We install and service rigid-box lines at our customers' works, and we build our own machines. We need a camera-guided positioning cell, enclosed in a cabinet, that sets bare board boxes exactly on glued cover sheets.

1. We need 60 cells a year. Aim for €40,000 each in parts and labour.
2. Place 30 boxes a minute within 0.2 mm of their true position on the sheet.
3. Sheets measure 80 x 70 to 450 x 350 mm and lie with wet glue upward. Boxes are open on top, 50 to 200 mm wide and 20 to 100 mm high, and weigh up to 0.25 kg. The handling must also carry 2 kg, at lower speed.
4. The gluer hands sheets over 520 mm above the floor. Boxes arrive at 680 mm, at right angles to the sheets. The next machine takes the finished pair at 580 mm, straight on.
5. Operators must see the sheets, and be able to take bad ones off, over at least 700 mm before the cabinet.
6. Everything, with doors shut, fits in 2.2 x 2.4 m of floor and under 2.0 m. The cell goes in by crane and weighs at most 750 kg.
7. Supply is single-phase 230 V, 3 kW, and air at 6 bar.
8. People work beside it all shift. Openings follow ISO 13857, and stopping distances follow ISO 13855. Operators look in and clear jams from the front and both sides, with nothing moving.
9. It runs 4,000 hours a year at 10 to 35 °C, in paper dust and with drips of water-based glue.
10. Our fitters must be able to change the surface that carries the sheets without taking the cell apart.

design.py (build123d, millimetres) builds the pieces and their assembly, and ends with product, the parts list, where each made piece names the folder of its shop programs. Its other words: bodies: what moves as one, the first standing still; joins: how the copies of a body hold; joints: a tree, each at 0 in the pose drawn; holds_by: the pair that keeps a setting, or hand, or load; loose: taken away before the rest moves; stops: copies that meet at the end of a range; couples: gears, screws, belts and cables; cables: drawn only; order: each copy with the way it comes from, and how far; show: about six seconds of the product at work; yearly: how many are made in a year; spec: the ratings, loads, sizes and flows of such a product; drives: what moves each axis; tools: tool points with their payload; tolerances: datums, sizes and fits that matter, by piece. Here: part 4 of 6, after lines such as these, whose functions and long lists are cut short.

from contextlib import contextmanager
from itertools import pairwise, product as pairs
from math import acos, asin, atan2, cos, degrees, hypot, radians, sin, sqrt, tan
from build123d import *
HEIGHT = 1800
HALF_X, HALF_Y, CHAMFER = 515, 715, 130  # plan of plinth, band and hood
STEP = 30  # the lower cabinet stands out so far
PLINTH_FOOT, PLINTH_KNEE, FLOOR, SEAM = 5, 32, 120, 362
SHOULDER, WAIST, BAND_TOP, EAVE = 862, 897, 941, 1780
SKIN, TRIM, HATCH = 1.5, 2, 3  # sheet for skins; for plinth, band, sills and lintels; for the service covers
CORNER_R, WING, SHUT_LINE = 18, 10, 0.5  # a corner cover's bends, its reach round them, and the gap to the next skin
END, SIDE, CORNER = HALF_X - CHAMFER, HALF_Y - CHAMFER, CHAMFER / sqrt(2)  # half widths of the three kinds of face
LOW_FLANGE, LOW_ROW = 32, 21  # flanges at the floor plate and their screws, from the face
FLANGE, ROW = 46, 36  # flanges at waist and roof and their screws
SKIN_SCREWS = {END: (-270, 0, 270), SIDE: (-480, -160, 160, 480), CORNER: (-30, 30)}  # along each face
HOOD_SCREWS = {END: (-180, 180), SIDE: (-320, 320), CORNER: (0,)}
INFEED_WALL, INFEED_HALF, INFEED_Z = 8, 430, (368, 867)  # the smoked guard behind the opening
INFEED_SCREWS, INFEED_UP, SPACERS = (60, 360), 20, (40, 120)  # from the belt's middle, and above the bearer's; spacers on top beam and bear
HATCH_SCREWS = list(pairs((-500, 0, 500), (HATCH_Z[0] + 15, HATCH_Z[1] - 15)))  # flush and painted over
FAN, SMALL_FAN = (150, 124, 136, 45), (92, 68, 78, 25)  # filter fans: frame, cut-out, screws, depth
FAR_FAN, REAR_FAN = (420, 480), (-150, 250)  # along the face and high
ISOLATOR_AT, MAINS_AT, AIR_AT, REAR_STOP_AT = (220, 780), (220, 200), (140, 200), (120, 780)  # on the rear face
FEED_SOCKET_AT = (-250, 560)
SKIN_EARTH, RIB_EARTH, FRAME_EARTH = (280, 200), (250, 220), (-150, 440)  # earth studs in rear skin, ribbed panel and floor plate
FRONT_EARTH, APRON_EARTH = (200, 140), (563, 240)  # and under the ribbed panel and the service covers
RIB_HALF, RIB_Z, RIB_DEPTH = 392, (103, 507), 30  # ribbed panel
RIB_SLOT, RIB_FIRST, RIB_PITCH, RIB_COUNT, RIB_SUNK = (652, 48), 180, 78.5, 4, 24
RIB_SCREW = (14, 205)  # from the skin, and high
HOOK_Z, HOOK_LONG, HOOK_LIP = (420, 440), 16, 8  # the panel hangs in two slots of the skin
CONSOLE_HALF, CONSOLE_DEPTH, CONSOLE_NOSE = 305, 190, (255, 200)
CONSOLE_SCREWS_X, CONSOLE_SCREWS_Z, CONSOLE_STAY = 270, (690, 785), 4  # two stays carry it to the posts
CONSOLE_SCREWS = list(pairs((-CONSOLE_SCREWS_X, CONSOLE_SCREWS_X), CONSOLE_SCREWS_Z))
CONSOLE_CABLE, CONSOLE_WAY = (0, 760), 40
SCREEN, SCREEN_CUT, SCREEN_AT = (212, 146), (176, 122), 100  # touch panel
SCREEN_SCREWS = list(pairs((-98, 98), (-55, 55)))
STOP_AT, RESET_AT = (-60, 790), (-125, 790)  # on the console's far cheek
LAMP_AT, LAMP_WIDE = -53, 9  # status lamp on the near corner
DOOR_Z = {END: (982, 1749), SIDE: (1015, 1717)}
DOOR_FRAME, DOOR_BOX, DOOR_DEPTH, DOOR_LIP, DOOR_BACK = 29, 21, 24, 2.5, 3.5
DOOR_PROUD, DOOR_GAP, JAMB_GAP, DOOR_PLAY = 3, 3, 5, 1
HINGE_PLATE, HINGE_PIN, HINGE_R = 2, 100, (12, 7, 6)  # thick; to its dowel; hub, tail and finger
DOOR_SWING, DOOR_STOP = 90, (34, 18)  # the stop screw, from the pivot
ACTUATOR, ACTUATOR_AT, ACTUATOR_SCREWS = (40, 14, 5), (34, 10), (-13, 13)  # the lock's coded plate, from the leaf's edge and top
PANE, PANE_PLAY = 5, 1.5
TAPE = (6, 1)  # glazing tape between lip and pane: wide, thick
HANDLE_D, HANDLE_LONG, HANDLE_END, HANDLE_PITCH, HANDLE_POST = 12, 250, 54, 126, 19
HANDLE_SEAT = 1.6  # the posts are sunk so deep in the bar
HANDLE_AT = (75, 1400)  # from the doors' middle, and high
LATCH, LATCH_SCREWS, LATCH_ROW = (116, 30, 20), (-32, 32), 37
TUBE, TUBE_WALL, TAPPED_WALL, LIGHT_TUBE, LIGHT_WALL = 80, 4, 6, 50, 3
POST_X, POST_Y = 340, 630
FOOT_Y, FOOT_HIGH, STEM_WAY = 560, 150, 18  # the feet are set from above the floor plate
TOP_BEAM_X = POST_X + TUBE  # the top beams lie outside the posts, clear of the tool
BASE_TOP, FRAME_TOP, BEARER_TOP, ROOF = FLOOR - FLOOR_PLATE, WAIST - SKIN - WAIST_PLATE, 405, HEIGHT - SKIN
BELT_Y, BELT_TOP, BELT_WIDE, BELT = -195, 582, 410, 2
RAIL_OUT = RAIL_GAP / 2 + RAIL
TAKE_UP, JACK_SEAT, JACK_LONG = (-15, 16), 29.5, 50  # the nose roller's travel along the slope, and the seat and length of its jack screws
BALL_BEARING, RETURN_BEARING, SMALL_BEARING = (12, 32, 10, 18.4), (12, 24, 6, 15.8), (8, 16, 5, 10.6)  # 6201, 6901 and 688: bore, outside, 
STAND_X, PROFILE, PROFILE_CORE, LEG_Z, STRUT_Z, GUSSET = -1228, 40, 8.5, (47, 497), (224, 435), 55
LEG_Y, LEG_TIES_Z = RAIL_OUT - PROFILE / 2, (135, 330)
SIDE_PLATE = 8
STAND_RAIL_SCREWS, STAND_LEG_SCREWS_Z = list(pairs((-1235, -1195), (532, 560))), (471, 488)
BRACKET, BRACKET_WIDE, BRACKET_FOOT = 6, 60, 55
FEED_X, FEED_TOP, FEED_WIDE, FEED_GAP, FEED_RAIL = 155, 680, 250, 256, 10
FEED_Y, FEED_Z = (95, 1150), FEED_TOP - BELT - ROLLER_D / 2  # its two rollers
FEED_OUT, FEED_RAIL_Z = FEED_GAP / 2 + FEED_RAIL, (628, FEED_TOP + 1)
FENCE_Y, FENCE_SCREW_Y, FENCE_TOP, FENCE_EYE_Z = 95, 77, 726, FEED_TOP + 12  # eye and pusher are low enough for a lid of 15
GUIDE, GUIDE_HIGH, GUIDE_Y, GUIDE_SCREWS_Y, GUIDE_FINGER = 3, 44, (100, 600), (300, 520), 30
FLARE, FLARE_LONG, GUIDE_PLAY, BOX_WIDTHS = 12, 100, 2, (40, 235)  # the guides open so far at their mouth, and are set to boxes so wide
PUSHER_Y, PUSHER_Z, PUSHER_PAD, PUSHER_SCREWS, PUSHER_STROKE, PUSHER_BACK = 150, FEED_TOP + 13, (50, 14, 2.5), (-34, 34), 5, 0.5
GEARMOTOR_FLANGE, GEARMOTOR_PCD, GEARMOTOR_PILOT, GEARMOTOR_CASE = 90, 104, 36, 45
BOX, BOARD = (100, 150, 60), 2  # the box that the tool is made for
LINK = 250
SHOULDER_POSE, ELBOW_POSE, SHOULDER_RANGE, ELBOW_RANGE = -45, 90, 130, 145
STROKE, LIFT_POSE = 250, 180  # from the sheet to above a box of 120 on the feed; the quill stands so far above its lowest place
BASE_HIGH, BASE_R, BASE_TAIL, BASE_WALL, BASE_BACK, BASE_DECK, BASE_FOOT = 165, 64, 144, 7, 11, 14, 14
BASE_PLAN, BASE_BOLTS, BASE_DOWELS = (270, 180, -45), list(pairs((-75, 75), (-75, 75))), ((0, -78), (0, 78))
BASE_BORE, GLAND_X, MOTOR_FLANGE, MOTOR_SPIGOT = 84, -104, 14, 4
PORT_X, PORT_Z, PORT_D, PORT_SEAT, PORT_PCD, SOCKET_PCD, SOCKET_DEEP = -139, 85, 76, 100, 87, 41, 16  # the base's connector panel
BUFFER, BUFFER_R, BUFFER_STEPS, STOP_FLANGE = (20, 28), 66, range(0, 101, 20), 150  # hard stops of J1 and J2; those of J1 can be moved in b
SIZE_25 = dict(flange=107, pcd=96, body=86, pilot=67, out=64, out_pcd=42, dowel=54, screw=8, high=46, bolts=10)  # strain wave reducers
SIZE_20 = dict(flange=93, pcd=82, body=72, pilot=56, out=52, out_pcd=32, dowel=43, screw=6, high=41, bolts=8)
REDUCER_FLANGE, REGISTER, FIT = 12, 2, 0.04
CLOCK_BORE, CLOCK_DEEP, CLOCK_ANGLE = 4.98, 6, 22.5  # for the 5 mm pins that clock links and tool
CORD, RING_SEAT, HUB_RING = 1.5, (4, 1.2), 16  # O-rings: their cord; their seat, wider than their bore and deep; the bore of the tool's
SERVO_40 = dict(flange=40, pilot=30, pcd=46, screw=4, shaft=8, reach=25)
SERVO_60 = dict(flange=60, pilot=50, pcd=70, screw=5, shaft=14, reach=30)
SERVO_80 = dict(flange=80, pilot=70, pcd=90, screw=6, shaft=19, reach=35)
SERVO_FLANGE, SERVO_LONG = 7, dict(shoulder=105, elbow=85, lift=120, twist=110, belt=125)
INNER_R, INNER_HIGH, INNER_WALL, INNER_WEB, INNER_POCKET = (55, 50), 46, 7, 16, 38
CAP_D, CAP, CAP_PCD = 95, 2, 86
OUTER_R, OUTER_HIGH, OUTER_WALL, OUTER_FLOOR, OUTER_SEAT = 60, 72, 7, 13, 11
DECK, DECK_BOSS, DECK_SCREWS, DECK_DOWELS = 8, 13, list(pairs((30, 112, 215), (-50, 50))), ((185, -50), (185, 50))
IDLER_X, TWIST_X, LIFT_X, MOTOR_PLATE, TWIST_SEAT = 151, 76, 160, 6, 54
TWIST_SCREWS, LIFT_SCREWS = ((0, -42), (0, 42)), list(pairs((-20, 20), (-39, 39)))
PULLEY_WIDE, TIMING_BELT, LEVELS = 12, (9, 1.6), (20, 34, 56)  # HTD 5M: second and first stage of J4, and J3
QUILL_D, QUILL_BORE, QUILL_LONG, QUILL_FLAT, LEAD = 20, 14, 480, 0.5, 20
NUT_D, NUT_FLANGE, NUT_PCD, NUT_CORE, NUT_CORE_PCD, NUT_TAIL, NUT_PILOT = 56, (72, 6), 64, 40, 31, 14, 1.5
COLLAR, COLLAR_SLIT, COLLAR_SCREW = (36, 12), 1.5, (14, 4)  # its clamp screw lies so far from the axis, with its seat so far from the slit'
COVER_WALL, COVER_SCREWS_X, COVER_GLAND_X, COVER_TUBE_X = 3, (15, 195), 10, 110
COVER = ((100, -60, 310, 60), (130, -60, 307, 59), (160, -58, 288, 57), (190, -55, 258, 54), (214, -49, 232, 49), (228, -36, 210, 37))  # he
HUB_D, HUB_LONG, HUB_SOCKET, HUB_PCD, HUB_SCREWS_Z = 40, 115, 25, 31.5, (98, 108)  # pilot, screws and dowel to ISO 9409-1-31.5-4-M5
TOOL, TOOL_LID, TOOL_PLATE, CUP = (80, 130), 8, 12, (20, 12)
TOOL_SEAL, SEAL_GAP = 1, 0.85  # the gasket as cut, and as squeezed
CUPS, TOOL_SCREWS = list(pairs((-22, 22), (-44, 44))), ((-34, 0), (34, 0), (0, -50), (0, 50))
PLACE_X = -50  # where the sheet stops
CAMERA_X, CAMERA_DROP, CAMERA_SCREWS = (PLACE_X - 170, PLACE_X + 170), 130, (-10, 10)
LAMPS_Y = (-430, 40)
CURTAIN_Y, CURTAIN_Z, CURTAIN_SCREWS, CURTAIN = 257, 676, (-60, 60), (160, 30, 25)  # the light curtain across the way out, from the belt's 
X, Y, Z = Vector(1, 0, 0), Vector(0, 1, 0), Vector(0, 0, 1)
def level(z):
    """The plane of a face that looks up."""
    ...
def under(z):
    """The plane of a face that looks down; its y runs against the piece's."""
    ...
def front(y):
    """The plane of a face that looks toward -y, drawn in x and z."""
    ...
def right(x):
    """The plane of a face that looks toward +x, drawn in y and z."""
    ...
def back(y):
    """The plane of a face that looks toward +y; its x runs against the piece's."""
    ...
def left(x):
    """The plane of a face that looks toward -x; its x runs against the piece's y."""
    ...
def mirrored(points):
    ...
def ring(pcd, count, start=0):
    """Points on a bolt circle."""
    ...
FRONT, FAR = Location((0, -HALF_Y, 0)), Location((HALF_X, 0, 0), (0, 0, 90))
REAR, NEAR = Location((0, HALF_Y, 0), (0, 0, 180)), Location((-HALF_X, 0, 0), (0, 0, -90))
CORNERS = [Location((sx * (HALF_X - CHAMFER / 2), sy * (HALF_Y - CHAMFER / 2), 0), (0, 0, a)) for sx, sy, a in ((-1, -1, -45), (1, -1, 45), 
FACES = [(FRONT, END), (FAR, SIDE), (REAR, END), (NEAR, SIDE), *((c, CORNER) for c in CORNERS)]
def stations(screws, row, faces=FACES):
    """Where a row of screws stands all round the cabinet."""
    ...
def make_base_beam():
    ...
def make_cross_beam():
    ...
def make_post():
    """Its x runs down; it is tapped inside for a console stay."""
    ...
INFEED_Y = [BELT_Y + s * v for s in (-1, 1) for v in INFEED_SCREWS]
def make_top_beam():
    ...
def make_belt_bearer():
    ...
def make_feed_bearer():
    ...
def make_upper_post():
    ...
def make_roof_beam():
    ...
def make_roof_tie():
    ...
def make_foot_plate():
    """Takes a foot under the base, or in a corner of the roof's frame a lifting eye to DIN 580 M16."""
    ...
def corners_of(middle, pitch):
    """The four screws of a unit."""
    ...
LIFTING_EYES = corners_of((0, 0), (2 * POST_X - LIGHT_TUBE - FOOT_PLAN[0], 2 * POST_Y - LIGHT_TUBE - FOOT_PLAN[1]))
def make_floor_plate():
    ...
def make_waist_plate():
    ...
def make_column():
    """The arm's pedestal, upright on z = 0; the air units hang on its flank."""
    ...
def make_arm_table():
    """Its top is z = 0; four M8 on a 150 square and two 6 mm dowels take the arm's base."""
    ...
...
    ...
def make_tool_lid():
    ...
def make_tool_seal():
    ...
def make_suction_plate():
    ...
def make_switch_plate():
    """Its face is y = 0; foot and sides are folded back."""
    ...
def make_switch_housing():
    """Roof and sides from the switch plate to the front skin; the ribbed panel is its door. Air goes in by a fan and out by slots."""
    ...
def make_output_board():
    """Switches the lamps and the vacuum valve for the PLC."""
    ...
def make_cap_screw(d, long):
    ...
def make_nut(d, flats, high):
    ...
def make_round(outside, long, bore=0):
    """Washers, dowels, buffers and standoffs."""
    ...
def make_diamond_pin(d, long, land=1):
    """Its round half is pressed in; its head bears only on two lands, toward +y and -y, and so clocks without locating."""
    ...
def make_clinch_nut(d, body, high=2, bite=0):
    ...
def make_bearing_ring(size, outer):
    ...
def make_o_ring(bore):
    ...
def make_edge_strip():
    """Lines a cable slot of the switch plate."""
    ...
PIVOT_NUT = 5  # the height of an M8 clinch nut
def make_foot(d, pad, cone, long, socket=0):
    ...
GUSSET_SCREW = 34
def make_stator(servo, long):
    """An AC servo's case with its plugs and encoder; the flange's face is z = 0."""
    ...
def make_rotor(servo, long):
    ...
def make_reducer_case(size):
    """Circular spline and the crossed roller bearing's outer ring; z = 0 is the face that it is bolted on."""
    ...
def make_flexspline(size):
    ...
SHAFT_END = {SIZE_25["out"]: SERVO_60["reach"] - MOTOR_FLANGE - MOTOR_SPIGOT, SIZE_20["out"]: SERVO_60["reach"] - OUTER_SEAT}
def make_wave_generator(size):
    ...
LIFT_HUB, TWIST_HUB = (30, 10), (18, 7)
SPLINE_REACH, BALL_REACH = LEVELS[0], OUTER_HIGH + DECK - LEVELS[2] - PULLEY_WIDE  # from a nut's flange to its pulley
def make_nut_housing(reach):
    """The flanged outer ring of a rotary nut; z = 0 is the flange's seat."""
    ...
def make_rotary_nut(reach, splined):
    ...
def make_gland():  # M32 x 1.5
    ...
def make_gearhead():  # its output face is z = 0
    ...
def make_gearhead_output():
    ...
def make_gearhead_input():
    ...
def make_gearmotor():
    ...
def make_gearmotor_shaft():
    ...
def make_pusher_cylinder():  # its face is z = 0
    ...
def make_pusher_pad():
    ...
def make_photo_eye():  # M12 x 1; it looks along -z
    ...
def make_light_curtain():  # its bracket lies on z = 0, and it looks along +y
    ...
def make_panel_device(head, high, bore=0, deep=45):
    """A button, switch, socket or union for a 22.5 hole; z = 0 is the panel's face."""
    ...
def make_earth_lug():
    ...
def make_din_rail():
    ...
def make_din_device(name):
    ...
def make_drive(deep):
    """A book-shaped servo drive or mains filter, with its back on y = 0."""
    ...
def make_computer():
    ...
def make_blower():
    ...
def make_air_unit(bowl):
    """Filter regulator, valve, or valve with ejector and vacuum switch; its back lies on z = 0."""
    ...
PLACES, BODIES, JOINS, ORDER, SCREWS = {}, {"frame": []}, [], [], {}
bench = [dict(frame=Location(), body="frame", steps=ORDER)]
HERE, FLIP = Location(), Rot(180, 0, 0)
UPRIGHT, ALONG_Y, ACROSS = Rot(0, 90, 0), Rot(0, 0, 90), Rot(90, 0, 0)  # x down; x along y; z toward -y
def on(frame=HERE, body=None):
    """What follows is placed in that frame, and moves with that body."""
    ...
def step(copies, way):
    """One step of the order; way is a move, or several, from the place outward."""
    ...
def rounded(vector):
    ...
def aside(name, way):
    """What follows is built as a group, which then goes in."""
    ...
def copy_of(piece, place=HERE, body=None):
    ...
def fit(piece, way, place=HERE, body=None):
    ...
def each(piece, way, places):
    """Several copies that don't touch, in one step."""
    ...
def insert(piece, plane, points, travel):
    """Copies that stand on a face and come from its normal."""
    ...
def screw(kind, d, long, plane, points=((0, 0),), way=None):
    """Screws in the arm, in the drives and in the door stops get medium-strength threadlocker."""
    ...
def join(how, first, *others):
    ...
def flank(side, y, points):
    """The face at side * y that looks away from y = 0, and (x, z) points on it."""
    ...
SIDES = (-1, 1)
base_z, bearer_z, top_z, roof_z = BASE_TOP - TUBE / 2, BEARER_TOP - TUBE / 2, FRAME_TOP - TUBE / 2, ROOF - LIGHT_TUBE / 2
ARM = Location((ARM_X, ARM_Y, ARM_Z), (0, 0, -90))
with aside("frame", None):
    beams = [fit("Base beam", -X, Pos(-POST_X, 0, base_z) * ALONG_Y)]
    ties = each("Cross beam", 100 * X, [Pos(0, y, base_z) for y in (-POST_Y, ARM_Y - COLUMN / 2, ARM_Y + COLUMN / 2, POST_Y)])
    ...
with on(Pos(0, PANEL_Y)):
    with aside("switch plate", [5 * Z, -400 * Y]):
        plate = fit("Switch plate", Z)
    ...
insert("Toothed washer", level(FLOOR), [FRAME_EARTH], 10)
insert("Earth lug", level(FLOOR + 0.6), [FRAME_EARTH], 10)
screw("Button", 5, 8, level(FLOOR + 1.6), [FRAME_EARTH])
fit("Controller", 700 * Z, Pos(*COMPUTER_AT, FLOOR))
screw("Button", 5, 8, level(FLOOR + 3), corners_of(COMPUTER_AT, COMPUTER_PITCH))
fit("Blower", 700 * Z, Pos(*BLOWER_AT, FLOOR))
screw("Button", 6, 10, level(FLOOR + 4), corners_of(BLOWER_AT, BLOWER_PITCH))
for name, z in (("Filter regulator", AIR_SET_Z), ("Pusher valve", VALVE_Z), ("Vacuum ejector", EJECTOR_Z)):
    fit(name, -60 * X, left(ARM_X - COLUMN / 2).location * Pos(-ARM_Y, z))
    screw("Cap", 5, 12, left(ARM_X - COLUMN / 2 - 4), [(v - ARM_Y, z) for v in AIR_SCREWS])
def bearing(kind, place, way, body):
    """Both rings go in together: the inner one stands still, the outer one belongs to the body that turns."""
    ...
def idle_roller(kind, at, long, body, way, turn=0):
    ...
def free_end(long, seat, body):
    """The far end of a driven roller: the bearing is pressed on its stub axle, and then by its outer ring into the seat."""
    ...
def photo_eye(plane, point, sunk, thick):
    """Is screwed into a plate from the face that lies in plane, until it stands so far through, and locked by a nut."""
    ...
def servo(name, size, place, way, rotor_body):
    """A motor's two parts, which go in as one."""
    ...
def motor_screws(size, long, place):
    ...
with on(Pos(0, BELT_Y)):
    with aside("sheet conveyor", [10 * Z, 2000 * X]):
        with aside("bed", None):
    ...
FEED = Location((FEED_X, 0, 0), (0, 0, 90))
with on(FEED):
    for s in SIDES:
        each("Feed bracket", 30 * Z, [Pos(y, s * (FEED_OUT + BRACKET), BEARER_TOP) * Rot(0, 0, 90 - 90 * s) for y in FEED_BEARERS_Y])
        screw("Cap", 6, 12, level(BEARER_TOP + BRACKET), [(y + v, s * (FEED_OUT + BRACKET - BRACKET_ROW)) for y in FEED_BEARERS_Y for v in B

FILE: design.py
def box_feed():
    """Is slid in through the rear skin; its guides follow from above."""
    with aside("box feed", [5 * Z, 1200 * X]):
        with aside("feed bed", None):
            join("weld", fit("Feed bed", Z), *each("Feed tie", -30 * Z, [Pos(y, 0, z) * ACROSS for y, z in FEED_TIES + TUNNEL_TIES]))
        fit("Feed motor rail", -30 * Y, Pos(0, -GUIDE_ROW))
        drive = Pos(FEED_Y[1], -FEED_OUT, FEED_Z) * Rot(-90, 0, 0)
        step([copy_of("Gearmotor", drive), copy_of("Gearmotor shaft", drive, "feed drum")], -60 * Y)
        screw("Cap", 6, 55, *flank(-1, FEED_OUT + GEARMOTOR_CASE, GEARMOTOR_SCREWS))
        with on(drive * Pos(0, 0, FEED_RAIL + END_GAP)):
            with aside("feed drum", 60 * Z):
                free_end(FEED_WIDE, fit("Feed drum", Z, body="feed drum"), "feed drum")
            with on(body="feed drum"):
                screw("Set", 6, 12, right(6.5 + 12), [(0, DRUM_SCREW)])
        idle_roller("Feed", (FEED_Y[0], FEED_Z), FEED_WIDE, "feed roller", -60 * X)
        screw("Button", 6, 20, *flank(-1, FEED_OUT, [*FEED_TIES, (FEED_Y[0], FEED_Z)]))
        fit("Feed belt", None)
        fit("Feed rail", 30 * Y, Pos(0, GUIDE_ROW))
        screw("Button", 6, 20, *flank(1, FEED_OUT, [*FEED_TIES, *((y, FEED_Z) for y in FEED_Y)]))
        fit("Tunnel", 200 * Z)
        for s in SIDES:
            screw("Button", 6, 20, *flank(s, FEED_OUT + SKIN, TUNNEL_TIES))
        fit("Fence", 50 * Z)
        screw("Cap", 5, 10, level(FEED_RAIL_Z[1] + 3), [(FENCE_SCREW_Y, s * GUIDE_ROW) for s in SIDES])
        photo_eye(left(FENCE_Y - 3), (0, FENCE_EYE_Z), 0, 3)
    for s in SIDES:
        screw("Button", 6, 16, *flank(s, FEED_OUT + BRACKET, FEED_BRACKET_SCREWS))
    with on(Pos(0, BOX[0] / 2)):
        fit("Box guide", [10 * Z, -60 * Y, 60 * Z, -150 * X, 300 * Z, -700 * Y])
    with on(Pos(0, -BOX[0] / 2 - GUIDE_PLAY)), aside("pusher guide", [70 * Z, 40 * Y, -150 * X, 300 * Z, -700 * Y]):
        fit("Pusher guide", Z)
        seat = back(-GUIDE).location * Pos(-PUSHER_Y, PUSHER_Z)
        step([copy_of("Pusher cylinder", seat), copy_of("Pusher pad", seat, "pusher")], -20 * Y)
        screw("Cap", 4, 8, front(-GUIDE - 5), [(PUSHER_Y + u, PUSHER_Z) for u in PUSHER_SCREWS])
    screw("Cap", 5, 12, level(FEED_RAIL_Z[1] + GUIDE), [(y, s * GUIDE_ROW) for y in GUIDE_SCREWS_Y for s in SIDES])


# ---------------------------------------------------------------- arm
SHOULDER_AT = ARM * Pos(0, 0, BASE_HIGH + MOTOR_FLANGE)
INNER = SHOULDER_AT * Pos(0, 0, SIZE_25["high"] - REGISTER) * Rot(0, 0, SHOULDER_POSE)
OUTER = INNER * Pos(LINK, 0, INNER_HIGH - REGISTER + SIZE_20["high"]) * Rot(0, 0, ELBOW_POSE)
DECK_TOP = OUTER_HIGH + DECK
UPPER_COLLAR, LOWER_COLLAR = DECK_TOP + NUT_TAIL + LIFT_POSE, LIFT_POSE - STROKE - NUT_TAIL - COLLAR[1]
QUILL_END = UPPER_COLLAR + COLLAR[1] + 6 - QUILL_LONG
QUILL = OUTER * Pos(LINK, 0) * Rot(0, 0, -SHOULDER_POSE - ELBOW_POSE)  # the box lies along the belt
TOOL_TOP = QUILL_END + HUB_SOCKET - HUB_LONG
LID_UNDER = REGISTER - TOOL_LID
TOOL_FACE = TOOL_TOP + LID_UNDER - SEAL_GAP - TOOL_PLATE - CUP[1]
BOX_UNDER = TOOL_FACE + 0.2 - BOARD  # the vacuum flattens the cups' lips
QUILL_TURN = Pos(LINK, 0) * Rot(0, 0, -SHOULDER_POSE - ELBOW_POSE)


def reducer(name, size, turn, output_body, rotor_body):
    """Goes on a motor's shaft along +z; an end screw holds the wave generator. Its output face gets liquid gasket."""
    fit(f"O-ring {size['pilot']}", 30 * Z, Pos(0, 0, -RING_SEAT[1] / 2))
    step([copy_of(f"{name} reducer"), copy_of(f"{name} flexspline", Rot(0, 0, turn), output_body), copy_of(f"{name} wave generator", HERE, rotor_body)], 60 * Z)
    with on(body=rotor_body):
        screw("Cap", 5, 12, level(SHAFT_END[size["out"]] + 3))


def motor_on_plate(name, size, at, plate_z, pulley_z, hub, slots):
    """A motor with plate and pulley, shaft down."""
    body, place = f"{name.lower()} rotor", Pos(0, 0, plate_z + MOTOR_PLATE) * FLIP
    with on(Pos(at, 0)):
        with aside(f"{name.lower()} motor", 80 * Z):
            fit(f"{name} plate", Z, Pos(0, 0, plate_z))
            servo(f"{name} motor", size, place, 40 * Z, body)
            motor_screws(size, 12, place)
            with on(body=body):
                fit(f"{name} pulley", -40 * Z, Pos(0, 0, pulley_z))
                grip = (hub[0] - size["shaft"]) // 2
                screw("Set", 4, grip, front(-hub[0] / 2), [(0, pulley_z + PULLEY_WIDE + hub[1] / 2)])
        screw("Cap", 4, 14, level(plate_z + MOTOR_PLATE), slots)


def buffers(plane, points):
    placed = insert("Stop buffer", plane, points, 30)
    screw("Cap", 8, 40, plane.offset(BUFFER[1]), points)
    return placed


def panel_device(piece, place, sheet=SKIN):
    """Goes through a sheet along the z of place; its nut follows from behind."""
    with on(place):
        fit(piece, 60 * Z)
        fit("Panel nut", -55 * Z, Pos(0, 0, -sheet - 5))


PORT = left(PORT_X).location * Pos(0, PORT_Z)
with on(ARM):
    join("press", "Arm table-1", *insert("Dowel", level(-12), BASE_DOWELS, 30))
with aside("arm base", [200 * Z, -1000 * X]):
    with on(ARM):
        fit("Arm base", Z)
        fit("Conduit gland", 30 * Z, Pos(GLAND_X, 0, BASE_HIGH))
    with on(SHOULDER_AT):
        with aside("shoulder drive", 150 * Z):
            fit("Shoulder flange", Z, Pos(0, 0, -MOTOR_FLANGE))
            place = Pos(0, 0, -MOTOR_FLANGE - MOTOR_SPIGOT)
            fit("O-ring 50", -20 * Z, place * Pos(0, 0, RING_SEAT[1] / 2))
            servo("Shoulder motor", SERVO_60, place, -50 * Z, "shoulder rotor")
            motor_screws(SERVO_60, 14, place)
            reducer("Shoulder", SIZE_25, SHOULDER_POSE, "inner link", "shoulder rotor")
        screw("Cap", 5, 35, level(REDUCER_FLANGE), case_bolts(SIZE_25))
        shoulder_stops = buffers(level(0), buffer_seats(SHOULDER_RANGE))
    with on(ARM * PORT):
        with aside("socket plate", 40 * Z):
            fit("Socket plate", Z)
            for name, p in SOCKETS.items():
                panel_device(name, Pos(*p, 3), 3)
        screw("Button", 4, 12, level(3), PORT_SCREWS)
with on(ARM):
    screw("Cap", 8, 30, level(BASE_FOOT), BASE_BOLTS)

with aside("arm links", [200 * Z, -1000 * X]):
    with on(INNER, "inner link"):
        link = fit("Inner link", Z)
        join("press", link, fit("Diamond pin", -20 * Z, Pos(*SHOULDER_DOWEL[0], REGISTER + 5) * Rot(0, 0, CLOCK_ANGLE) * Rot(180, 0, 0)),
             fit("Diamond pin", 20 * Z, Pos(*ELBOW_DOWEL[0], INNER_HIGH - REGISTER - 5) * Rot(0, 0, -CLOCK_ANGLE)))
        (shoulder_buffer,), elbow_stops = buffers(under(0), [(BUFFER_R, 0)]), buffers(level(INNER_HIGH), ELBOW_BUFFERS)
    with on(OUTER, "outer link"), aside("elbow drive", 30 * Z):
        link = fit("Outer link", Z)
        join("press", link, *insert("Dowel", level(OUTER_HIGH - 9), DECK_DOWELS, 20))
        (elbow_buffer,) = buffers(under(0), [(BUFFER_R, 0)])
        fit("O-ring 50", 80 * Z, Pos(0, 0, OUTER_SEAT - RING_SEAT[1] / 2))
        servo("Elbow motor", SERVO_60, Pos(0, 0, OUTER_SEAT) * FLIP, 120 * Z, "elbow rotor")
        motor_screws(SERVO_60, 16, Pos(0, 0, OUTER_SEAT) * FLIP)
        with on(FLIP):
            reducer("Elbow", SIZE_20, ELBOW_POSE, "inner link", "elbow rotor")
            screw("Cap", 5, 20, level(REDUCER_FLANGE), case_bolts(SIZE_20))
        fit("Idler stub", 80 * Z, Pos(IDLER_X, 0, OUTER_SEAT))
        insert("Heavy washer", under(0), [(IDLER_X, 0)], 10)
        screw("Cap", 5, 20, under(-2), [(IDLER_X, 0)])
    with on(INNER * Pos(LINK, 0), "inner link"):
        screw("Cap", 6, 25, under(INNER_HIGH - INNER_WEB), output_bolts(SIZE_20))
        fit("Link cap", -20 * Z, FLIP)
        screw("Button", 3, 6, under(-CAP), CAP_SCREWS)
    with on(OUTER, "outer link"):
        with on(Pos(LINK, 0)):
            step([copy_of("Spline housing"), copy_of("Spline nut", Rot(0, 0, -SHOULDER_POSE - ELBOW_POSE), "spline nut")], -50 * Z)
            screw("Cap", 4, 16, under(-NUT_FLANGE[1]), ring(NUT_PCD, 4, 45))
        with on(QUILL_TURN, "spline nut"):
            fit("Spline pulley", 80 * Z, Pos(0, 0, LEVELS[0]))
            screw("Cap", 4, 20, level(LEVELS[0] + PULLEY_WIDE), ring(NUT_CORE_PCD, 4))
        with on(Pos(IDLER_X, 0, LEVELS[0])):
            with aside("idler", 80 * Z):
                idler = fit("Idler", Z, body="idler")
                join("press", idler, bearing("Idler bearing", HERE, -20 * Z, "idler")[1])
                fit("Idler spacer", 30 * Z, Pos(0, 0, SMALL_BEARING[2]))
                join("press", idler, bearing("Idler bearing", Pos(0, 0, IDLER_HIGH - SMALL_BEARING[2]), 20 * Z, "idler")[1])
            fit("End washer", 20 * Z, Pos(0, 0, IDLER_HIGH))
            screw("Cap", 4, 10, level(IDLER_HIGH + 2))
        fit("Spline belt", None, Pos(0, 0, LEVELS[0]))
        motor_on_plate("Twist", SERVO_40, TWIST_X, TWIST_SEAT, LEVELS[1], TWIST_HUB, TWIST_SCREWS)
        fit("Twist belt", None, Pos(0, 0, LEVELS[1]))
        with aside("deck", 300 * Z):  # its belt is slipped over the quill's free end before the deck goes on
            fit("Deck", Z, Pos(0, 0, OUTER_HIGH))
            with aside("ball screw", 300 * Z), on(Pos(LINK, 0, DECK_TOP) * FLIP):
                step([copy_of("Ball nut housing"), copy_of("Ball nut", HERE, "ball nut"), copy_of("Quill", FLIP * Pos(0, 0, QUILL_END - DECK_TOP) * Rot(0, 0, -SHOULDER_POSE - ELBOW_POSE), "quill")], Z)
                with on(body="ball nut"):
                    fit("Nut pulley", 300 * Z, Pos(0, 0, BALL_REACH))
                    screw("Cap", 4, 20, level(BALL_REACH + PULLEY_WIDE), ring(NUT_CORE_PCD, 4))
            screw("Cap", 4, 14, level(DECK_TOP + NUT_FLANGE[1]), [(LINK + u, v) for u, v in ring(NUT_PCD, 4, 45)])
            motor_on_plate("Lift", SERVO_60, LIFT_X, DECK_TOP, LEVELS[2], LIFT_HUB, LIFT_SCREWS)
            fit("Lift belt", None, Pos(0, 0, LEVELS[2]))
        screw("Cap", 5, 16, level(DECK_TOP), DECK_SCREWS)
    with on(QUILL, "quill"):
        for z, way in ((UPPER_COLLAR, 40 * Z), (LOWER_COLLAR, -170 * Z)):
            join("clamp", fit("Stop collar", way, Pos(0, 0, z)), "Quill-1")
            screw("Cap", 4, 12, *flank(1, COLLAR_SCREW[1], [(COLLAR_SCREW[0], z + COLLAR[1] / 2)]), 25 * Y)
    with on(OUTER, "outer link"):
        with aside("cover", 250 * Z):
            fit("Arm cover", Z)
            fit("Conduit gland", 30 * Z, Pos(COVER_GLAND_X, 0, COVER[-1][0]))
            fit("Gland nut", -20 * Z, Pos(COVER_GLAND_X, 0, COVER[-1][0] - COVER_WALL - 6))
        for s in SIDES:
            screw("Button", 4, 10, *flank(s, OUTER_R, [(x, OUTER_HIGH + DECK / 2) for x in COVER_SCREWS_X]))
    with on(QUILL * Pos(0, 0, TOOL_TOP), "quill"):
        with aside("tool", -50 * Z):
            plate_z = LID_UNDER - SEAL_GAP - TOOL_PLATE
            join("press", fit("Tool hub", Z), fit("Diamond pin", -20 * Z, Pos(*HUB_DOWEL[0], 5) * Rot(0, 0, 90) * Rot(180, 0, 0)))
            fit(f"O-ring {HUB_RING}", -20 * Z, Pos(0, 0, RING_SEAT[1] / 2))
            fit("Tool lid", -20 * Z, Pos(0, 0, LID_UNDER))
            screw("Cap", 5, 16, under(LID_UNDER), HUB_SCREWS)
            fit("Tool seal", -20 * Z, Pos(0, 0, LID_UNDER - (TOOL_SEAL + SEAL_GAP) / 2))
            fit("Suction plate", -20 * Z, Pos(0, 0, plate_z))
            screw("Cap", 4, 16, level(REGISTER), TOOL_SCREWS)
            each("Suction cup", -20 * Z, [Pos(*p, plate_z) for p in CUPS])
            fit("Tube fitting", 50 * Z, Pos(0, 0, HUB_LONG - HUB_SOCKET))
        screw("Set", 5, 10, right(HUB_D / 2 - QUILL_FLAT), [(0, z) for z in HUB_SCREWS_Z])
with on(INNER, "inner link"):
    screw("Cap", 8, 25, level(INNER_WEB), output_bolts(SIZE_25))
    fit("Link cap", 20 * Z, Pos(0, 0, INNER_HIGH))
    screw("Button", 3, 6, level(INNER_HIGH + CAP), CAP_SCREWS)
fit("Box", [-70 * Z, 250 * X, 1200 * Z], QUILL * Pos(0, 0, BOX_UNDER), "box")
fit("Cover sheet", [30 * Z, -1600 * X], Pos(PLACE_X, BELT_Y, BELT_TOP), "sheet")

# ---------------------------------------------------------------- cameras and lamps
with on(Pos(0, BELT_Y, roof_z)):
    with aside("camera beam", 300 * Z):
        fit("Camera beam", Z, UPRIGHT)
        for x in CAMERA_X:
            with on(Pos(x, 0, -PROFILE / 2)):
                fit("T-nut", (POST_X + abs(x)) * X * (1 if x > 0 else -1), FLIP)
                fit("Camera bracket", -20 * Z)
                screw("Button", 6, 12, under(-3))
                fit("Camera", -40 * Y, Pos(0, 22, -CAMERA_DROP))
                screw("Button", 3, 8, *flank(1, 25, [(v, -CAMERA_DROP) for v in CAMERA_SCREWS]))
each("Lamp bar", 60 * Z, [Pos(0, y, roof_z) * UPRIGHT * ALONG_Y for y in LAMPS_Y])
for s, face in zip(SIDES, (left, right)):
    wall = face(s * (POST_X - LIGHT_TUBE / 2 + LIGHT_WALL))
    screw("Cap", 10, 25, wall, [(s * BELT_Y, roof_z)], 80 * s * X)
    screw("Cap", 6, 12, wall, [(s * y, roof_z) for y in LAMPS_Y], 80 * s * X)


# ---------------------------------------------------------------- plinth and lower skins
def handle(face, thick, long, washer=0):
    """A bar handle on the face that lies in that plane, along its x; the screws come through from behind."""
    with on(face.location):
        with aside(f"handle {len(PLACES.get('Handle bar', [])) + 1}", 30 * Z), on(Pos(0, 0, HANDLE_POST + HANDLE_D / 2 - HANDLE_SEAT) * UPRIGHT):
            bar = fit("Handle bar", Z)
            for s in SIDES:
                join("press", bar, fit("Handle end", 20 * s * Z, Rot(90 - 90 * s, 0, 0) * Pos(0, 0, HANDLE_LONG / 2 - HANDLE_END)))
            each("Handle post", 25 * X, [Pos(HANDLE_POST + HANDLE_D / 2 - HANDLE_SEAT, 0, along) * Rot(0, -90, 0) for along, _ in HANDLE_SCREWS])
        if washer:
            insert("Washer M4", under(-thick), HANDLE_SCREWS, 10)
        screw("Button", 4, long, under(-thick - washer), HANDLE_SCREWS)


def apron():
    skin = fit("Apron", Z)
    join("press", skin, *insert("Clinch nut M4", back(SKIN - STEP), HATCH_SCREWS, 10))
    return skin


def studs(sheet, y, spots):
    """They are pressed flush into the sheet whose face is at y."""
    join("press", sheet, *each("Clinch stud", -20 * Y, [back(y).location * Pos(*p) for p in mirrored(spots)]))


def earth_lug(y, spot):
    for piece, behind in (("Toothed washer", SKIN), ("Earth lug", SKIN + 0.6), ("Nut M5", SKIN + 1.6)):
        insert(piece, back(y + behind), mirrored([spot]), 15)


def filter_fan(at):
    fit("Filter fan", -70 * Y, front(-STEP).location * Pos(*at))
    screw("Button", 4, 8, *flank(1, SKIN - STEP, corners_of(at, (FAN[2],) * 2)))


def foot_screws(half, way):
    screw("Button", 5, 12, level(FLOOR + SKIN), [(u, LOW_ROW) for u in SKIN_SCREWS[half]], way)


def trim(name, face, half, nuts):
    """A length of plinth or band, with clinch nuts under its top flange."""
    kind = {END: "end", SIDE: "side", CORNER: "corner"}[half]
    with on(face), aside(f"{name.lower()} {FACES.index((face, half)) + 1}", -80 * Y):
        join("press", fit(f"{name} {kind}", Z), *each("Clinch nut M5", -8 * Z, [Pos(*p) * FLIP for p in nuts]))


INFEED_X = -TOP_BEAM_X - TUBE / 2 - SPACERS[0]
for name, long, (_, z) in zip(("Short spacer", "Long spacer"), SPACERS, INFEED_HOLES):
    insert(name, left(INFEED_X + long), [(-y, z) for y in INFEED_Y], 20)
for s in SIDES:
    fit("Infeed guard", [-5 * X, 260 * s * Y, -100 * X], Pos(INFEED_X - INFEED_WALL / 2, BELT_Y) * Rot(0, 0, 90 * s))
seats = [(-BELT_Y + s * u, z) for s in SIDES for u, z in INFEED_HOLES]
insert("Washer M6", left(INFEED_X - INFEED_WALL), seats, 10)
screw("Button", 6, 20, left(INFEED_X - INFEED_WALL - 1.6), seats)
for face, half in FACES:
    trim("Plinth", face, half, [(u, LOW_ROW, BASE_TOP - TRIM) for u in SKIN_SCREWS[half]])
for k, face in enumerate(CORNERS):  # corners and ends are screwed down while both sides are open
    with on(face):
        with aside(f"corner {k + 1}", -120 * Y):
            join("weld", fit("Corner skirt", Z), fit("Corner skin", 30 * Z))
    x, y, _ = face.position
    screw("Button", 5, 12, level(FLOOR + SKIN), stations(SKIN_SCREWS, LOW_ROW, [(face, CORNER)]), [20 * Z, -y / 3 * Y, x / 2 * X])
with on(REAR):
    with aside("rear skin", -150 * Y):
        studs(fit("Rear skin", Z), -STEP, [SKIN_EARTH])
        earth_lug(-STEP, SKIN_EARTH)
        filter_fan(REAR_FAN)
        for piece, at in (("Mains inlet", MAINS_AT), ("Isolator", ISOLATOR_AT), ("Stop button", REAR_STOP_AT), ("Air inlet", AIR_AT), ("Feed socket", FEED_SOCKET_AT)):
            panel_device(piece, front(-STEP).location * Pos(*at))
    foot_screws(END, [20 * Z, 200 * Y, 1200 * X])
with on(FEED):
    box_feed()
with on(FRONT):
    with aside("front skin", -150 * Y):
        skin = fit("Front skin", Z)
        studs(skin, -STEP, [FRONT_EARTH])
        earth_lug(-STEP, FRONT_EARTH)
        with on(Pos(0, -STEP)):
            for s in SIDES:
                with aside(f"cleat {s:+}", -30 * Y), on(Rot(0, 90 - 90 * s, 0) * Pos(RIB_HALF - SKIN, 0, s * RIB_SCREW[1])):
                    cleat = fit("Cleat", Z)
                    join("press", cleat, *insert("Clinch nut M5", left(-TRIM), [(RIB_SCREW[0], 0)], 8))
                join("weld", skin, cleat)
            with aside("console", -30 * Y):
                desk = fit("Console desk", Z, DESK.location)
                with on(DESK.location * Pos(0, SCREEN_AT)):
                    join("press", desk, *insert("Clinch nut M4", level(SKIN), SCREEN_SCREWS, 10))
                tray = fit("Console tray", -30 * Z, TRAY.location)
                with aside("console back", 20 * Y):
                    wall = fit("Console back", Z)
                    join("press", wall, *insert("Clinch nut M5", front(-3), CONSOLE_SCREWS, 10))
                join("weld", desk, tray, wall, fit("Console front", -20 * Y))
                join("weld", tray, wall, fit("Console lip", -20 * Y))
                for piece, (y, z) in (("Stop button", STOP_AT), ("Reset button", RESET_AT)):
                    panel_device(piece, right(CONSOLE_HALF).location * Pos(y, z))
                with on(DESK.location * Pos(0, SCREEN_AT) * FLIP):
                    fit("Touch panel", 50 * Z)
                    screw("Button", 4, 8, level(3), SCREEN_SCREWS)
        join("press", skin, *insert("Console grommet", back(SKIN - STEP), mirrored([CONSOLE_CABLE]), 10))
        each("Console stay", 60 * Y, [Pos(s * POST_INSIDE, SKIN - STEP, sum(CONSOLE_SCREWS_Z) / 2) * Rot(0, 90 - 90 * s, 0) for s in SIDES])
        screw("Button", 5, 12, *flank(1, SKIN - STEP + CONSOLE_STAY, CONSOLE_SCREWS))
    for s, face in zip(SIDES, (right, left)):
        screw("Button", 6, 10, face(s * (POST_INSIDE - CONSOLE_STAY)), [(s * (POST_Y - HALF_Y), z) for z in CONSOLE_SCREWS_Z], [-12 * s * X, 130 * Y, 1300 * Z])
    foot_screws(END, [70 * Z, -300 * Y])
with on(FAR), aside("far skin", -150 * Y):
    low, skin = apron(), fit("Far skin", 30 * Z)
    join("weld", low, skin, fit("Fan skin", 30 * Z))  # stitch welds along the flanges
    studs(low, -STEP, [APRON_EARTH])
    earth_lug(-STEP, APRON_EARTH)
    filter_fan(FAR_FAN)
    studs(skin, -STEP, CURTAIN_STUDS)
    each("Light curtain", 20 * Y, [Plane((BELT_Y + s * CURTAIN_Y, SKIN - STEP, CURTAIN_Z), -s * Z, Y).location for s in SIDES])
    insert("Nut M5", *flank(1, SKIN - STEP + 4, CURTAIN_STUDS), 15)
    join("press", skin, *insert("Clinch nut M5", *flank(1, SKIN - STEP, DEAD_HOLES), 10))
    fit("Dead plate", -60 * Y)
    screw("Button", 5, 8, front(-STEP - TRIM), DEAD_HOLES)
with on(NEAR), aside("belt face", -1000 * Y):
    low, skin = apron(), fit("Belt skin", 30 * Z)
    join("weld", low, skin, fit("Side skin", 30 * Z))
    join("weld", skin, fit("Reveal", 60 * Y))
    studs(low, -STEP, [APRON_EARTH])
    earth_lug(-STEP, APRON_EARTH)
    handle(GRIP, SKIN, 25)
for face in (FAR, NEAR):
    with on(face):
        foot_screws(SIDE, [80 * Z, -100 * Y])
        fit("Service cover", -30 * Y)
        insert("Cover screw", front(-STEP - HATCH), HATCH_SCREWS, 10)
with on(FRONT * Pos(0, -STEP)):
    with aside("ribbed panel", [(HOOK_LIP + 2) * Z, -50 * Y]):
        panel = fit("Ribbed panel", Z)
        walls = each("Rib wall", 40 * Y, [Pos(u, SKIN - RIB_DEPTH, z) for u, z in RIBS])
        join("weld", panel, *walls)
        with aside("rib back", 20 * Y):
            wall = fit("Rib back", Z, Pos(0, RIB_SUNK - RIB_DEPTH, RIB_MIDDLE))
            studs(wall, RIB_SUNK - RIB_DEPTH, [RIB_EARTH])
        join("weld", wall, *walls)
        earth_lug(RIB_SUNK - RIB_DEPTH, RIB_EARTH)
    screw("Button", 5, 8, right(RIB_HALF), [(-RIB_SCREW[0], RIB_SCREW[1])])
    screw("Button", 5, 8, left(-RIB_HALF), [RIB_SCREW])
for face, half in FACES:
    trim("Band", face, half, [(u, ROW, BAND_TOP - TRIM) for u in HOOD_SCREWS[half]])
screw("Button", 5, 10, level(WAIST + TRIM), stations(SKIN_SCREWS, ROW))

# ---------------------------------------------------------------- the conveyor's stand
def stand_leg(s):
    with aside(f"leg {s:+}", 80 * s * Y), on(Pos(0, s * LEG_Y)):
        leg = fit("Leg", Z, Pos(0, 0, LEG_Z[0]))
        seats = [(-s, z - PROFILE / 2 - GUSSET_SCREW) for z in STRUT_Z] + [(s, z) for z in STAND_LEG_SCREWS_Z]
        for t, z in seats:
            fit("T-nut", (LEG_Z[1] - z + 20) * Z, Plane((0, t * PROFILE / 2, z), Z, t * Y).location)
        with aside(f"stand foot {s:+}", -50 * Z):
            fit("Stand foot", Z)
            fit("Lock nut M10", 50 * Z, Pos(0, 0, LEG_Z[0] - 5))
        join("tie", leg, *each("Leg tie", None, [Pos(0, 0, z) for z in LEG_TIES_Z]))


with on(Pos(STAND_X, BELT_Y)):
    with aside("stand", -60 * Z):
        inside = LEG_Y - PROFILE / 2
        stand_leg(-1)
        for z in STRUT_Z:
            with aside(f"strut {z}", 80 * Y), on(Pos(0, 0, z - PROFILE / 2)):
                fit("Strut", Z, Pos(0, 0, PROFILE / 2) * ACROSS)
                for s in SIDES:
                    fit("T-nut", 60 * s * Y, Plane((0, s * (inside - GUSSET_SCREW), 0), Y, -Z).location)
                    fit("Gusset", -30 * Z, Pos(0, s * inside) * Rot(0, 0, -90 * s))
                screw("Button", 6, 16, under(-5), [(0, s * (inside - GUSSET_SCREW)) for s in SIDES])
        stand_leg(1)
        for s in SIDES:
            screw("Button", 6, 16, *flank(-s, 5 - inside, [(0, z - PROFILE / 2 - GUSSET_SCREW) for z in STRUT_Z]), -70 * s * Y)
    for s in SIDES:
        screw("Button", 6, 16, *flank(s, RAIL_OUT + SIDE_PLATE, [(0, z) for z in STAND_LEG_SCREWS_Z]))

# ---------------------------------------------------------------- hood and doors
DOORS, STOPS = [], []


def door(name, kind, half, s, switch):
    """A leaf that hangs at the s end of its face."""
    (wide, high), (low, top), (u, y) = LEAF[half], DOOR_Z[half], PIVOTS[half][s > 0]
    middle = s * (wide + DOOR_GAP) / 2
    with on(Pos(middle, -DOOR_PROUD, (low + top) / 2), name), aside(name, -60 * Y):
        rails = [fit(f"{kind} door rail", Z, Pos(0, 0, -high / 2))]
        stiles = [fit(f"{kind} door stile", 40 * t * X, Rot(0, -90 * t, 0) * Pos(0, 0, -wide / 2)) for t in (s, -s)]
        rails.append(fit(f"{kind} door rail", 40 * Z, Rot(0, 180, 0) * Pos(0, 0, -high / 2)))
        for rail_copy in rails:
            join("weld", rail_copy, *stiles)  # TIG, ground flush
        tape = fit(f"{kind} glazing tape", 40 * Y, Pos(0, DOOR_LIP + TAPE[1] / 2) * ACROSS)
        glazing = fit(f"{kind} pane", 40 * Y, Plane((0, DOOR_LIP + TAPE[1] + PANE / 2, 0), -s * X, s * Y).location)
        join("glue", tape, *rails, *stiles, glazing)  # the elastic tape lets the pane swell
        with on(back(DOOR_DEPTH).location * Pos(s * (wide / 2 - ACTUATOR_AT[0]), high / 2 - ACTUATOR_AT[1])):
            actuator = fit("Door actuator", 10 * Z)
            screw("Sunk", 3, 10, level(ACTUATOR[2]), [(v, 0) for v in ACTUATOR_SCREWS])
        plates = []
        for rail_copy, t in zip(rails, SIDES):
            with on(Pos(u - middle, y + DOOR_PROUD, t * (high + HINGE_PLATE) / 2)):
                plates.append(fit("Hinge plate", 10 * t * Z, Rot(0, 90 + 90 * s, 0)))
                join("press", fit("Dowel", 20 * t * Z, Pos(-s * HINGE_PIN, 0, t * HINGE_PLATE / 2) * Rot(90 + 90 * t, 0, 0)), rail_copy, plates[-1])
                join("press", fit("Pivot bush", 20 * t * Z, Pos(0, 0, t * HINGE_PLATE / 2) * Rot(90 - 90 * t, 0, 0)), rail_copy, plates[-1])
        handle(Plane((s * HANDLE_AT[0] - middle, DOOR_LIP + TAPE[1], HANDLE_AT[1] - (low + top) / 2), Z, -Y), PANE, 30, washer=0.8)
    pivot = {"at": rounded((bench[-1]["frame"] * Pos(u, y, low)).position), "axis": [0, 0, s]}
    bench[-1]["steps"][-1]["turn"] = {**pivot, "angle": DOOR_SWING}  # it goes in open, and is swung shut
    for z, t in zip((SILL_Z[half], LINTEL_Z[half]), SIDES):
        fit("Pivot screw", [13 * t * Z, 60 * Y], Pos(u, y, z + t * (TRIM + PIVOT_NUT)) * Rot(90 - 90 * t, 0, 0))
    (stop,) = screw("Cap", 5, 6, level(SILL_Z[half]), [STOP_SCREWS[half][s > 0]], [8 * Z, 60 * Y, 900 * Z])
    screw("Cap", 5, 6, Plane((*STOP_SCREWS[half][s > 0], LINTEL_Z[half]), X, -Z), way=[-8 * Z, 60 * Y, 900 * Z])
    # shut, the lock holds its plate; open, it stays where the hand leaves it
    DOORS.append({"name": name, "type": "hinge", "on": "frame", "moves": name, **pivot, "range": [0, DOOR_SWING], "holds_by": "hand"})
    STOPS.extend([{"joint": name, "at": 0, "between": [actuator, switch]}, {"joint": name, "at": DOOR_SWING, "between": [plates[0], stop]}])


GLAZED = (("front", FRONT, END, "Front", (0, 1)), ("far", FAR, SIDE, "Side", (1, 2)), ("near", NEAR, SIDE, "Side", (3, 0)))
with aside("hood", 900 * Z):
    with on(REAR):
        wall = fit("Hood back", Z)
    corners = {}
    for k in (2, 3, 1, 0):
        with on(CORNERS[k]):
            corners[k] = fit("Hood corner" if k else "Lamp corner", -80 * Y)
    join("weld", wall, corners[2], corners[3])  # TIG butt seams
    openings = {}
    for name, face, half, kind, ends in GLAZED:
        with on(face):
            low, high = fit(f"{kind} sill", -80 * Y), fit(f"{kind} lintel", -80 * Y)
            jambs = [corners[k] for k in ends]
            for piece in (low, high):
                join("weld", piece, *jambs)
            if half == SIDE:
                strips = each("Jamb", -30 * Y, [Pos(s * (SIDE - WING - JAMB / 2), 0) for s in SIDES])
                for strip, corner in zip(strips, jambs):
                    join("weld", strip, corner, low, high)
            openings[name] = low, high
    for face, half, piece, sheet in [(REAR, END, wall, SKIN), *((face, half, openings[name][1], TRIM) for name, face, half, *_ in GLAZED)]:
        with on(face):
            join("press", piece, *each("Clinch nut M5", -8 * Z, [Pos(u, ROW, ROOF - sheet) * FLIP for u in HOOD_SCREWS[half]]))
    for name, face, half, kind, _ in GLAZED:
        low, high = openings[name]
        with on(face):
            join("press", low, *each("Clinch nut M8", [-8 * Z, 60 * Y], [Pos(*p, SILL_Z[half] - TRIM) * FLIP for p in PIVOTS[half]]))
            join("press", high, *each("Clinch nut M8", [8 * Z, 60 * Y], [Pos(*p, LINTEL_Z[half] + TRIM) for p in PIVOTS[half]]))
            join("press", low, *each("Clinch nut M5", -8 * Z, [Pos(*p, SILL_Z[half] - TRIM) * FLIP for p in STOP_SCREWS[half]]))
            join("press", high, *insert("Clinch nut M5", level(LINTEL_Z[half] + TRIM), STOP_SCREWS[half], 8))
            join("press", high, *insert("Clinch nut M4", level(LINTEL_Z[half] + TRIM), [(u, LATCH_ROW) for u in LATCH_SCREWS], 8))
            switch = fit("Door switch", -30 * Z, Pos(0, 0, LINTEL_Z[half]))
            screw("Cap", 4, 25, under(LINTEL_Z[half] - LATCH[2]), [(u, -LATCH_ROW) for u in LATCH_SCREWS])
            for s in SIDES:
                door(f"{name} door {'right' if s > 0 else 'left'}", kind, half, s, switch)
    with on(CORNERS[0]):
        join("glue", corners[0], fit("Status lamp", -30 * Y, Pos(LAMP_AT, 0)))
for face, half in FACES:
    with on(face):
        screw("Button", 5, 8, level(BAND_TOP + (SKIN if face is REAR or half == CORNER else TRIM)), [(u, ROW) for u in HOOD_SCREWS[half]], [10 * Z, (130 if half == END else 40) * Y, 900 * Z])
fit("Roof", 50 * Z, Pos(0, 0, ROOF))
screw("Button", 5, 8, level(HEIGHT), ROOF_HOLES)
join("press", "Roof-1", *insert("Roof plug", level(HEIGHT), LIFTING_EYES, 10))


def copies(piece, shape):
    return [place * shape for place in PLACES[piece]]


if __name__ == "__main__":
    assembly = Compound(children=[
        *copies("Base beam", make_base_beam()),  # Base beam
        *copies("Cross beam", make_cross_beam()),  # Cross beam
        *copies("Floor plate", make_floor_plate()),  # Floor plate
        *copies("Column", make_column()),  # Column
        *copies("Arm table", make_arm_table()),  # Arm table
        *copies("Foot plate", make_foot_plate()),  # Foot plate
        *copies("Post", make_post()),  # Post
        *copies("Belt bearer", make_belt_bearer()),  # Belt bearer
        *copies("Top beam", make_top_beam()),  # Top beam
        *copies("Feed bearer", make_feed_bearer()),  # Feed bearer
        *copies("Waist plate", make_waist_plate()),  # Waist plate
        *copies("Upper post", make_upper_post()),  # Upper post
        *copies("Roof beam", make_roof_beam()),  # Roof beam
        *copies("Roof tie", make_roof_tie()),  # Roof tie
        *copies("Switch plate", make_switch_plate()),  # Switch plate
        *copies("Switch housing", make_switch_housing()),  # Switch housing
        *copies("Output board", make_output_board()),  # Output board
        *copies("Bed", make_bed()),  # Bed
        *copies("Plenum", make_plenum()),  # Plenum
        *copies("Cross plate", make_cross_plate()),  # Cross plate
        *copies("Tie bar", make_tie_bar()),  # Tie bar
        *copies("Bed rib", make_bed_rib()),  # Bed rib
        *copies("Far rail", make_far_rail()),  # Far rail
        *copies("Spigot", make_spigot()),  # Spigot
        *copies("Drum", make_drum()),  # Drum
        *copies("Drive hub", make_drive_hub()),  # Drive hub
        *copies("Idle hub", make_idle_hub()),  # Idle hub
        *copies("Stub axle", make_stub_axle()),  # Stub axle
        *copies("Nose roller", make_nose_roller()),  # Nose roller
        *copies("Nose axle", make_nose_axle()),  # Nose axle
        *copies("Near rail", make_near_rail()),  # Near rail
        *copies("Stand plate", make_stand_plate()),  # Stand plate
        *copies("Hanger", make_hanger()),  # Hanger
        *copies("Stay anchor", make_stay_anchor()),  # Stay anchor
        *copies("Tracking cam", make_tracking_cam()),  # Tracking cam
        *copies("Stay", make_stay()),  # Stay
        *copies("Nose guard", make_nose_guard()),  # Nose guard
        *copies("Belt clip", make_belt_clip()),  # Belt clip
        *copies("Belt bracket", make_belt_bracket()),  # Belt bracket
        *copies("Return roller", make_return_roller()),  # Return roller
        *copies("Return axle", make_return_axle()),  # Return axle
        *copies("Nip guard", make_nip_guard()),  # Nip guard
        *copies("Nose nip guard", make_nose_nip_guard()),  # Nose nip guard
        *copies("Axle cap", make_axle_cap()),  # Axle cap
        *copies("Eye bracket", make_eye_bracket()),  # Eye bracket
        *copies("Muting plate", make_muting_plate()),  # Muting plate
        *copies("Feed bracket", make_feed_bracket()),  # Feed bracket
        *copies("Feed bed", make_feed_bed()),  # Feed bed

        *copies("Feed tie", make_feed_tie()),  # Feed tie
        *copies("Feed motor rail", make_feed_motor_rail()),  # Feed motor rail
        *copies("Feed drum", make_feed_drum()),  # Feed drum
        *copies("Feed roller", make_feed_roller()),  # Feed roller
        *copies("Feed axle", make_feed_axle()),  # Feed axle
        *copies("Feed rail", make_feed_rail()),  # Feed rail
        *copies("Box guide", make_box_guide()),  # Box guide
        *copies("Pusher guide", make_pusher_guide()),  # Pusher guide
        *copies("Tunnel", make_tunnel()),  # Tunnel
        *copies("Fence", make_fence()),  # Fence
        *copies("Arm base", make_arm_base()),  # Arm base
        *copies("Socket plate", make_socket_plate()),  # Socket plate
        *copies("Shoulder flange", make_shoulder_flange()),  # Shoulder flange
        *copies("Inner link", make_inner_link()),  # Inner link
        *copies("Link cap", make_link_cap()),  # Link cap
        *copies("Outer link", make_outer_link()),  # Outer link
        *copies("Idler stub", make_idler_stub()),  # Idler stub
        *copies("Spline pulley", make_spline_pulley()),  # Spline pulley
        *copies("Idler", make_idler()),  # Idler
        *copies("Twist plate", make_twist_plate()),  # Twist plate
        *copies("Deck", make_deck()),  # Deck
        *copies("Lift plate", make_lift_plate()),  # Lift plate
        *copies("Nut pulley", make_nut_pulley()),  # Nut pulley
        *copies("Stop collar", make_stop_collar()),  # Stop collar
        *copies("Arm cover", make_arm_cover()),  # Arm cover
        *copies("Suction plate", make_suction_plate()),  # Suction plate
        *copies("Tool seal", make_tool_seal()),  # Tool seal
        *copies("Tool lid", make_tool_lid()),  # Tool lid
        *copies("Tool hub", make_tool_hub()),  # Tool hub
        *copies("Camera beam", make_camera_beam()),  # Camera beam
        *copies("Camera bracket", make_camera_bracket()),  # Camera bracket
        *copies("Infeed guard", make_infeed_guard()),  # Infeed guard
        *copies("Plinth end", make_plinth_end()),  # Plinth end
        *copies("Plinth side", make_plinth_side()),  # Plinth side
        *copies("Plinth corner", make_plinth_corner()),  # Plinth corner
        *copies("Rear skin", make_rear_skin()),  # Rear skin
        *copies("Apron", make_apron()),  # Apron
        *copies("Far skin", make_far_skin()),  # Far skin
        *copies("Dead plate", make_dead_plate()),  # Dead plate
        *copies("Fan skin", make_fan_skin()),  # Fan skin
        *copies("Service cover", make_service_cover()),  # Service cover
        *copies("Belt skin", make_belt_skin()),  # Belt skin
        *copies("Side skin", make_side_skin()),  # Side skin
        *copies("Reveal", make_reveal()),  # Reveal
        *copies("Handle bar", make_handle_bar()),  # Handle bar
        *copies("Handle end", make_handle_end()),  # Handle end
        *copies("Handle post", make_handle_post()),  # Handle post
        *copies("Corner skirt", make_corner_skirt()),  # Corner skirt
        *copies("Corner skin", make_corner_skin()),  # Corner skin
        *copies("Front skin", make_front_skin()),  # Front skin
        *copies("Cleat", make_cleat()),  # Cleat
        *copies("Console desk", make_console_desk()),  # Console desk
        *copies("Console tray", make_console_tray()),  # Console tray
        *copies("Console back", make_console_back()),  # Console back
        *copies("Console front", make_console_front()),  # Console front
        *copies("Console lip", make_console_lip()),  # Console lip
        *copies("Console stay", make_console_stay()),  # Console stay
        *copies("Ribbed panel", make_ribbed_panel()),  # Ribbed panel
        *copies("Rib wall", make_rib_wall()),  # Rib wall
        *copies("Rib back", make_rib_back()),  # Rib back
        *copies("Band end", make_band_end()),  # Band end
        *copies("Band side", make_band_side()),  # Band side
        *copies("Band corner", make_band_corner()),  # Band corner
        *copies("Leg", make_leg()),  # Leg
        *copies("Strut", make_strut()),  # Strut
        *copies("Hood back", make_hood_back()),  # Hood back
        *copies("Hood corner", make_hood_corner()),  # Hood corner
        *copies("Lamp corner", make_lamp_corner()),  # Lamp corner
        *copies("Front sill", make_front_sill()),  # Front sill
        *copies("Front lintel", make_front_lintel()),  # Front lintel
        *copies("Side sill", make_side_sill()),  # Side sill
        *copies("Side lintel", make_side_lintel()),  # Side lintel
        *copies("Jamb", make_jamb()),  # Jamb
        *copies("Front door rail", make_front_door_rail()),  # Front door rail
        *copies("Front door stile", make_front_door_stile()),  # Front door stile
        *copies("Front pane", make_front_pane()),  # Front pane
        *copies("Hinge plate", make_hinge_plate()),  # Hinge plate
        *copies("Side door rail", make_side_door_rail()),  # Side door rail
        *copies("Side door stile", make_side_door_stile()),  # Side door stile
        *copies("Side pane", make_side_pane()),  # Side pane
        *copies("Roof", make_roof()),  # Roof
        *copies("Levelling foot", make_foot(16, 80, 9, FOOT_HIGH, socket=8)),  # Levelling foot
        *copies("Lock nut M16", make_nut(16, 24, 8)),  # Lock nut M16
        *copies("Standoff", make_round(4.2, 10, 3)),  # Standoff
        *copies("Clinch nut M5", make_clinch_nut(5, 8.7)),  # Clinch nut M5
        *copies("Clinch nut M4", make_clinch_nut(4, 7.9)),  # Clinch nut M4
        *copies("Clinch nut M8", make_clinch_nut(8, 12.7, PIVOT_NUT, bite=0.08)),  # Clinch nut M8
        *copies("Edge strip", make_edge_strip()),  # Edge strip
        *copies("Top-hat rail", make_din_rail()),  # Top-hat rail
        *copies("Terminal block", make_din_device("Terminal block")),  # Terminal block
        *copies("Breaker", make_din_device("Breaker")),  # Breaker
        *copies("Contactor", make_din_device("Contactor")),  # Contactor
        *copies("Power supply", make_din_device("Power supply")),  # Power supply
        *copies("Safety relay", make_din_device("Safety relay")),  # Safety relay
        *copies("PLC", make_din_device("PLC")),  # PLC
        *copies("Blower relay", make_din_device("Blower relay")),  # Blower relay
        *copies("Network switch", make_din_device("Network switch")),  # Network switch
        *copies("Servo drive", make_drive(140)),  # Servo drive
        *copies("Mains filter", make_drive(70)),  # Mains filter
        *copies("Earth lug", make_earth_lug()),  # Earth lug
        *copies("Toothed washer", make_round(10, 0.6, 5.3)),  # Toothed washer
        *copies("Controller", make_computer()),  # Controller
        *copies("Blower", make_blower()),  # Blower
        *copies("Light curtain", make_light_curtain()),  # Light curtain
        *copies("Filter regulator", make_air_unit(bowl=True)),  # Filter regulator
        *copies("Pusher valve", make_air_unit(bowl=False)),  # Pusher valve
        *copies("Pusher cylinder", make_pusher_cylinder()),  # Pusher cylinder
        *copies("Pusher pad", make_pusher_pad()),  # Pusher pad
        *copies("Vacuum ejector", make_air_unit(bowl=False)),  # Vacuum ejector
        *copies("Gearhead", make_gearhead()),  # Gearhead
        *copies("Gearhead output", make_gearhead_output()),  # Gearhead output
        *copies("Gearhead input", make_gearhead_input()),  # Gearhead input
        *copies("Belt motor stator", make_stator(SERVO_80, SERVO_LONG["belt"])),  # Belt motor stator
        *copies("Belt motor rotor", make_rotor(SERVO_80, SERVO_LONG["belt"])),  # Belt motor rotor
        *copies("Roller bearing inner", make_bearing_ring(BALL_BEARING, outer=False)),  # Roller bearing inner
        *copies("Roller bearing outer", make_bearing_ring(BALL_BEARING, outer=True)),  # Roller bearing outer
        *copies("Return bearing inner", make_bearing_ring(RETURN_BEARING, outer=False)),  # Return bearing inner
        *copies("Return bearing outer", make_bearing_ring(RETURN_BEARING, outer=True)),  # Return bearing outer
        *copies("Sheet belt", make_sheet_belt()),  # Sheet belt
        *copies("Photo-eye", make_photo_eye()),  # Photo-eye
        *copies("Lock nut M12", make_nut(12, 18, 6)),  # Lock nut M12
        *copies("Gearmotor", make_gearmotor()),  # Gearmotor
        *copies("Gearmotor shaft", make_gearmotor_shaft()),  # Gearmotor shaft
        *copies("Feed belt", make_feed_belt()),  # Feed belt
        *copies("Dowel", make_round(6, 16)),  # Dowel
        *copies("Diamond pin", make_diamond_pin(5, 10)),  # Diamond pin
        *copies("Stop buffer", make_round(*BUFFER, 8.2)),  # Stop buffer
        *copies("Vacuum union", make_panel_device(24, 18, 6.2, SOCKET_DEEP)),  # Vacuum union
        *copies("Motor socket", make_panel_device(26, 40, deep=SOCKET_DEEP)),  # Motor socket
        *copies("Encoder socket", make_panel_device(26, 40, deep=SOCKET_DEEP)),  # Encoder socket
        *copies("Conduit gland", make_gland()),  # Conduit gland
        *copies("O-ring 50", make_o_ring(SERVO_60["pilot"])),  # O-ring 50
        *copies("Shoulder motor stator", make_stator(SERVO_60, SERVO_LONG["shoulder"])),  # Shoulder motor stator
        *copies("Shoulder motor rotor", make_rotor(SERVO_60, SERVO_LONG["shoulder"])),  # Shoulder motor rotor
        *copies("O-ring 67", make_o_ring(SIZE_25["pilot"])),  # O-ring 67
        *copies("Shoulder reducer", make_reducer_case(SIZE_25)),  # Shoulder reducer
        *copies("Shoulder flexspline", make_flexspline(SIZE_25)),  # Shoulder flexspline
        *copies("Shoulder wave generator", make_wave_generator(SIZE_25)),  # Shoulder wave generator
        *copies("Elbow motor stator", make_stator(SERVO_60, SERVO_LONG["elbow"])),  # Elbow motor stator
        *copies("Elbow motor rotor", make_rotor(SERVO_60, SERVO_LONG["elbow"])),  # Elbow motor rotor
        *copies("O-ring 56", make_o_ring(SIZE_20["pilot"])),  # O-ring 56
        *copies("Elbow reducer", make_reducer_case(SIZE_20)),  # Elbow reducer
        *copies("Elbow flexspline", make_flexspline(SIZE_20)),  # Elbow flexspline
        *copies("Elbow wave generator", make_wave_generator(SIZE_20)),  # Elbow wave generator
        *copies("Heavy washer", make_round(15, 2, 5.3)),  # Heavy washer
        *copies("End washer", make_round(10, 2, 4.3)),  # End washer
        *copies("Jack screw", make_cap_screw(5, JACK_LONG)),  # Jack screw
        *copies("Spline housing", make_nut_housing(SPLINE_REACH)),  # Spline housing
        *copies("Spline nut", make_rotary_nut(SPLINE_REACH, splined=True)),  # Spline nut
